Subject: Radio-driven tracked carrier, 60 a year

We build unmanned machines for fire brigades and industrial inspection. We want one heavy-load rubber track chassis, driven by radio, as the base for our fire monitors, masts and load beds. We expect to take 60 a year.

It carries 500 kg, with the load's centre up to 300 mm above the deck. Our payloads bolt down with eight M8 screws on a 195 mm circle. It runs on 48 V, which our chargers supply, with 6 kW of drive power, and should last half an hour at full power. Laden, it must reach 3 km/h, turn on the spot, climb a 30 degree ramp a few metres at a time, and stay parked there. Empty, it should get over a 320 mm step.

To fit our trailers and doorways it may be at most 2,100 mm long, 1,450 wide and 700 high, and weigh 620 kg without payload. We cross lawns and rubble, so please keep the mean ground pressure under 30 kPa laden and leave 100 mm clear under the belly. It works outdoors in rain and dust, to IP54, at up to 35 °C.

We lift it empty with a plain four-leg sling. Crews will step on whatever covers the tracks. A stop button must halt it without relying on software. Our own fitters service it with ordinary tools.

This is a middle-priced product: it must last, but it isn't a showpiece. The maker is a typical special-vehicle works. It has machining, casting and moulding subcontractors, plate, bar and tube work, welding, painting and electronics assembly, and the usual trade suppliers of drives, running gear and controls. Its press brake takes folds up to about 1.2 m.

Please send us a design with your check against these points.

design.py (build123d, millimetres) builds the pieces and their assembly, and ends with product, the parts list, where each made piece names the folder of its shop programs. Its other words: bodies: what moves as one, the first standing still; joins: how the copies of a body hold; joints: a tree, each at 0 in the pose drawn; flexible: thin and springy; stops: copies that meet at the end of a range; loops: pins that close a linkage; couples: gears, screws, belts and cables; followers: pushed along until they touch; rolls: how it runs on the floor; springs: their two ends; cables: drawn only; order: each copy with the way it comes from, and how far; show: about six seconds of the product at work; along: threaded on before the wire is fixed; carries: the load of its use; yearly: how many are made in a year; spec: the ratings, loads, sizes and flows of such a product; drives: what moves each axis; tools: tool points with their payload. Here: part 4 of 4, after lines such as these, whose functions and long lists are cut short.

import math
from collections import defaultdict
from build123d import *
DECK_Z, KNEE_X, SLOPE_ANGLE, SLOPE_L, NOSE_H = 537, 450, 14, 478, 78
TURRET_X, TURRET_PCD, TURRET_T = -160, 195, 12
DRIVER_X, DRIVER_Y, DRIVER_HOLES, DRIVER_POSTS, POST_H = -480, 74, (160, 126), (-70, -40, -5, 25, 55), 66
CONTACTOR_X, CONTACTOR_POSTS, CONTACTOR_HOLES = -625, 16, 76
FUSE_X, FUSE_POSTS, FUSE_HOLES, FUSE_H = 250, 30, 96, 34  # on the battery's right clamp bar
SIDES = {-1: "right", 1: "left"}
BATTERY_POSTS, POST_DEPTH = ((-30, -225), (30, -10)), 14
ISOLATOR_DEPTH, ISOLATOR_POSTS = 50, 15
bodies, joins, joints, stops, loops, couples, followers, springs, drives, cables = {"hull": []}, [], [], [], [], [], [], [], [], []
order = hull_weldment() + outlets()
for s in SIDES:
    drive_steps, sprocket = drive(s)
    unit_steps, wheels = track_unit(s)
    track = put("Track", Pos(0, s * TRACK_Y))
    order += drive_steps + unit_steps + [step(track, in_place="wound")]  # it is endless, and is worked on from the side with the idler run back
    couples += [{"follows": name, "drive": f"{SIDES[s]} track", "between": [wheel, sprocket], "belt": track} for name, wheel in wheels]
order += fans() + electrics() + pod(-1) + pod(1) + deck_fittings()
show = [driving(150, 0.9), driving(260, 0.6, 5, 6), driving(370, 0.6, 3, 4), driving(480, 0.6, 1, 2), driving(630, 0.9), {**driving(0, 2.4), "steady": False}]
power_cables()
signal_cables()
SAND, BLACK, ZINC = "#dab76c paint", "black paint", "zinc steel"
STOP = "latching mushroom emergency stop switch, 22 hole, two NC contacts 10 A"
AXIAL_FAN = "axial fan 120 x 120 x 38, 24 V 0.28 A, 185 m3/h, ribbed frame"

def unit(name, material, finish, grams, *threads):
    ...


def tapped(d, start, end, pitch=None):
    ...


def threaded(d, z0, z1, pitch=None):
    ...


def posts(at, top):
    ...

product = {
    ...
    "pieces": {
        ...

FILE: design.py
        "Motor driver": unit("brushless motor driver 48 V, 100 A, 200 A peak, CAN, precharge, enable input", "aluminium A380", "black paint", 1900, *posts([(x, 0) for x in DRIVER_POSTS], POST_H)),
        "Contactor": unit("DC contactor 250 A, coil 24 V 0.3 A, with mirror contact", "PA6-GF30", "black plastic", 430, *posts([(s * CONTACTOR_POSTS, 0) for s in SIDES], POST_H)),
        "Fuse holder": unit("ANL fuse holder 300 A", "PA6-GF30", "black plastic", 130, *posts([(s * FUSE_POSTS, 0) for s in SIDES], FUSE_H)),
        "Fuse": unit("ANL fuse 200 A 80 V", "copper", "tin", 28),
        "Feed fuse": unit("sealed blade fuse holder with fuse 10 A 80 V", "PA6-GF30", "black plastic", 30),
        "Charge fuse": unit("sealed maxi blade fuse holder with fuse 30 A 80 V", "PA6-GF30", "black plastic", 70),
        "Safety relay": unit("two-channel safety relay 24 V 2 W, contacts 6 A, monitored reset", "PA6", "yellow plastic", 210),
        "Fan frame": unit(AXIAL_FAN, "PBT-GF30", "black plastic", 180),
        "Fan rotor": unit(AXIAL_FAN, "PBT-GF30", "dark grey plastic", 124),
        "Louvre": unit("vent louvre 128 x 128 with filter mat and seal, IP54", "ABS", "black plastic", 70),
        "Isolator": unit("battery isolator switch 300 A 48 V, IP66", "PA6-GF30", "red plastic", 260, threaded(52, 0, -16, 1.5),
                         *(tapped(8, (s * ISOLATOR_POSTS, 0, -ISOLATOR_DEPTH), (s * ISOLATOR_POSTS, 0, POST_DEPTH - ISOLATOR_DEPTH)) for s in SIDES)),
        "Stop button": unit(STOP, "PA6", "red plastic", 28, threaded(22, 0, -13, 1.5)),
        "Stop contacts": unit(STOP, "PA6", "grey plastic", 28),
        "Reset button": unit("push button 22 mm, momentary, sealed, 5 A", "stainless steel 304", "chrome", 35, threaded(22, 0, -16, 1.5)),
        "Charge socket": unit("charging socket 24 mm, 3 poles, 30 A, keyed, with cap, IP67", "PA6", "black plastic", 30, threaded(24, 0, -14, 1.5)),
        "Aerial": unit("stub aerial 2.4 GHz, panel mount", "ABS", "black plastic", 6, threaded(6.35, 0, -12, 0.7)),
        "Panel nut 22": unit("panel nut M22 x 1.5", "brass", "nickel", 6, tapped(22, (0, 0, 0), (0, 0, 4), 1.5)),
        "Panel nut 24": unit("panel nut M24 x 1.5", "brass", "nickel", 8, tapped(24, (0, 0, 0), (0, 0, 4), 1.5)),
        "Panel nut 52": unit("panel nut M52 x 1.5", "brass", "nickel", 45, tapped(52, (0, 0, 0), (0, 0, 6), 1.5)),
        "Panel nut 6": unit("panel nut M6.35 x 0.7", "brass", "nickel", 1, tapped(6.35, (0, 0, 0), (0, 0, 3), 0.7)),
        "Panel seal 22": unit("flat sealing washer 22 x 28 x 1.5", "rubber EPDM", "black rubber", 0.4),
        "Panel seal 24": unit("flat sealing washer 24 x 32 x 1.5", "rubber EPDM", "black rubber", 0.6),
        "Panel seal 52": unit("flat sealing washer 52 x 68 x 1.5", "rubber EPDM", "black rubber", 2.7),
        "Panel seal 6": unit("flat sealing washer 6.35 x 13 x 1.5", "rubber EPDM", "black rubber", 0.2),
        "Converter": unit("DC converter 48 V to 24 V 240 W, sealed, with input fuse", "aluminium A380", "silver paint", 520),
        "Receiver": unit("radio receiver 2.4 GHz, 5 V, SBUS with failsafe", "ABS", "black plastic", 22),
        "Standoff": unit("brass board pillar M3, 10 high, male and female", "brass", "brass", 2.2, threaded(3, 0, -6), tapped(3, (0, 0, 10), (0, 0, 4))),
        "Board screw": {"bought": "ISO7380 M3x6"},
        "Converter screw": {"bought": "ISO7380 M4x8"},
        "Unit screw": {"bought": "ISO4762 M5x12"},
        "Terminal bolt": unit("serrated hex flange bolt M8 x 16, class 8.8, zinc plated, DIN 6921", "steel", ZINC, 15.9, threaded(8, -2.5, -16)),
        "Terminal cap": unit("insulating cap for an M8 flange bolt", "rubber EPDM", "black rubber", 1.5),
        "Power lug": unit("crimp cable lug 35 mm2, M8", "copper", "tin", 16),
        "Ring terminal": unit("crimp cable lug 2.5 mm2, M8", "copper", "tin", 2),
        "Phase lug": unit("crimp cable lug 16 mm2, M8", "copper", "tin", 9),
        "Cable tie": {**unit("cable tie 4.8 x 200, nylon, 220 N", "PA6", "black plastic", 1.45), "flexible": True},
        "Grommet": {**unit("sleeved grommet 35, bore 28, for 2 sheet", "rubber", "black rubber", 7), "flexible": True},
        "Gusset grommet": {**unit("sleeved grommet 35, bore 28, for 4 sheet", "rubber", "black rubber", 7.6), "flexible": True},
    },
    "bodies": bodies,
    "joins": joins,
    "joints": joints,
    "stops": stops,
    "loops": loops,
    "couples": couples,
    "followers": followers,
    "springs": springs,
    "drives": drives,
    "cables": cables,
    "order": order,
    "tools": [{"on": "Deck-1", "at": [TURRET_X, 0, DECK_Z], "payload_kg": 500}],
    "carries": [{"on": ["Deck-1"], "newtons": 4900}],
    "spec": {"size": [1850, 1300, 600], "grams": 557000, "volts": 48, "watts": 6000, "ip": 54, "hot": {"Battery-1": 45}},
    "rolls": {"along": [1, 0, 0], "wheels": [["right wheel 1", "Road wheel-1"]], "driven_by": "right wheel 1"},
    "show": show,
}
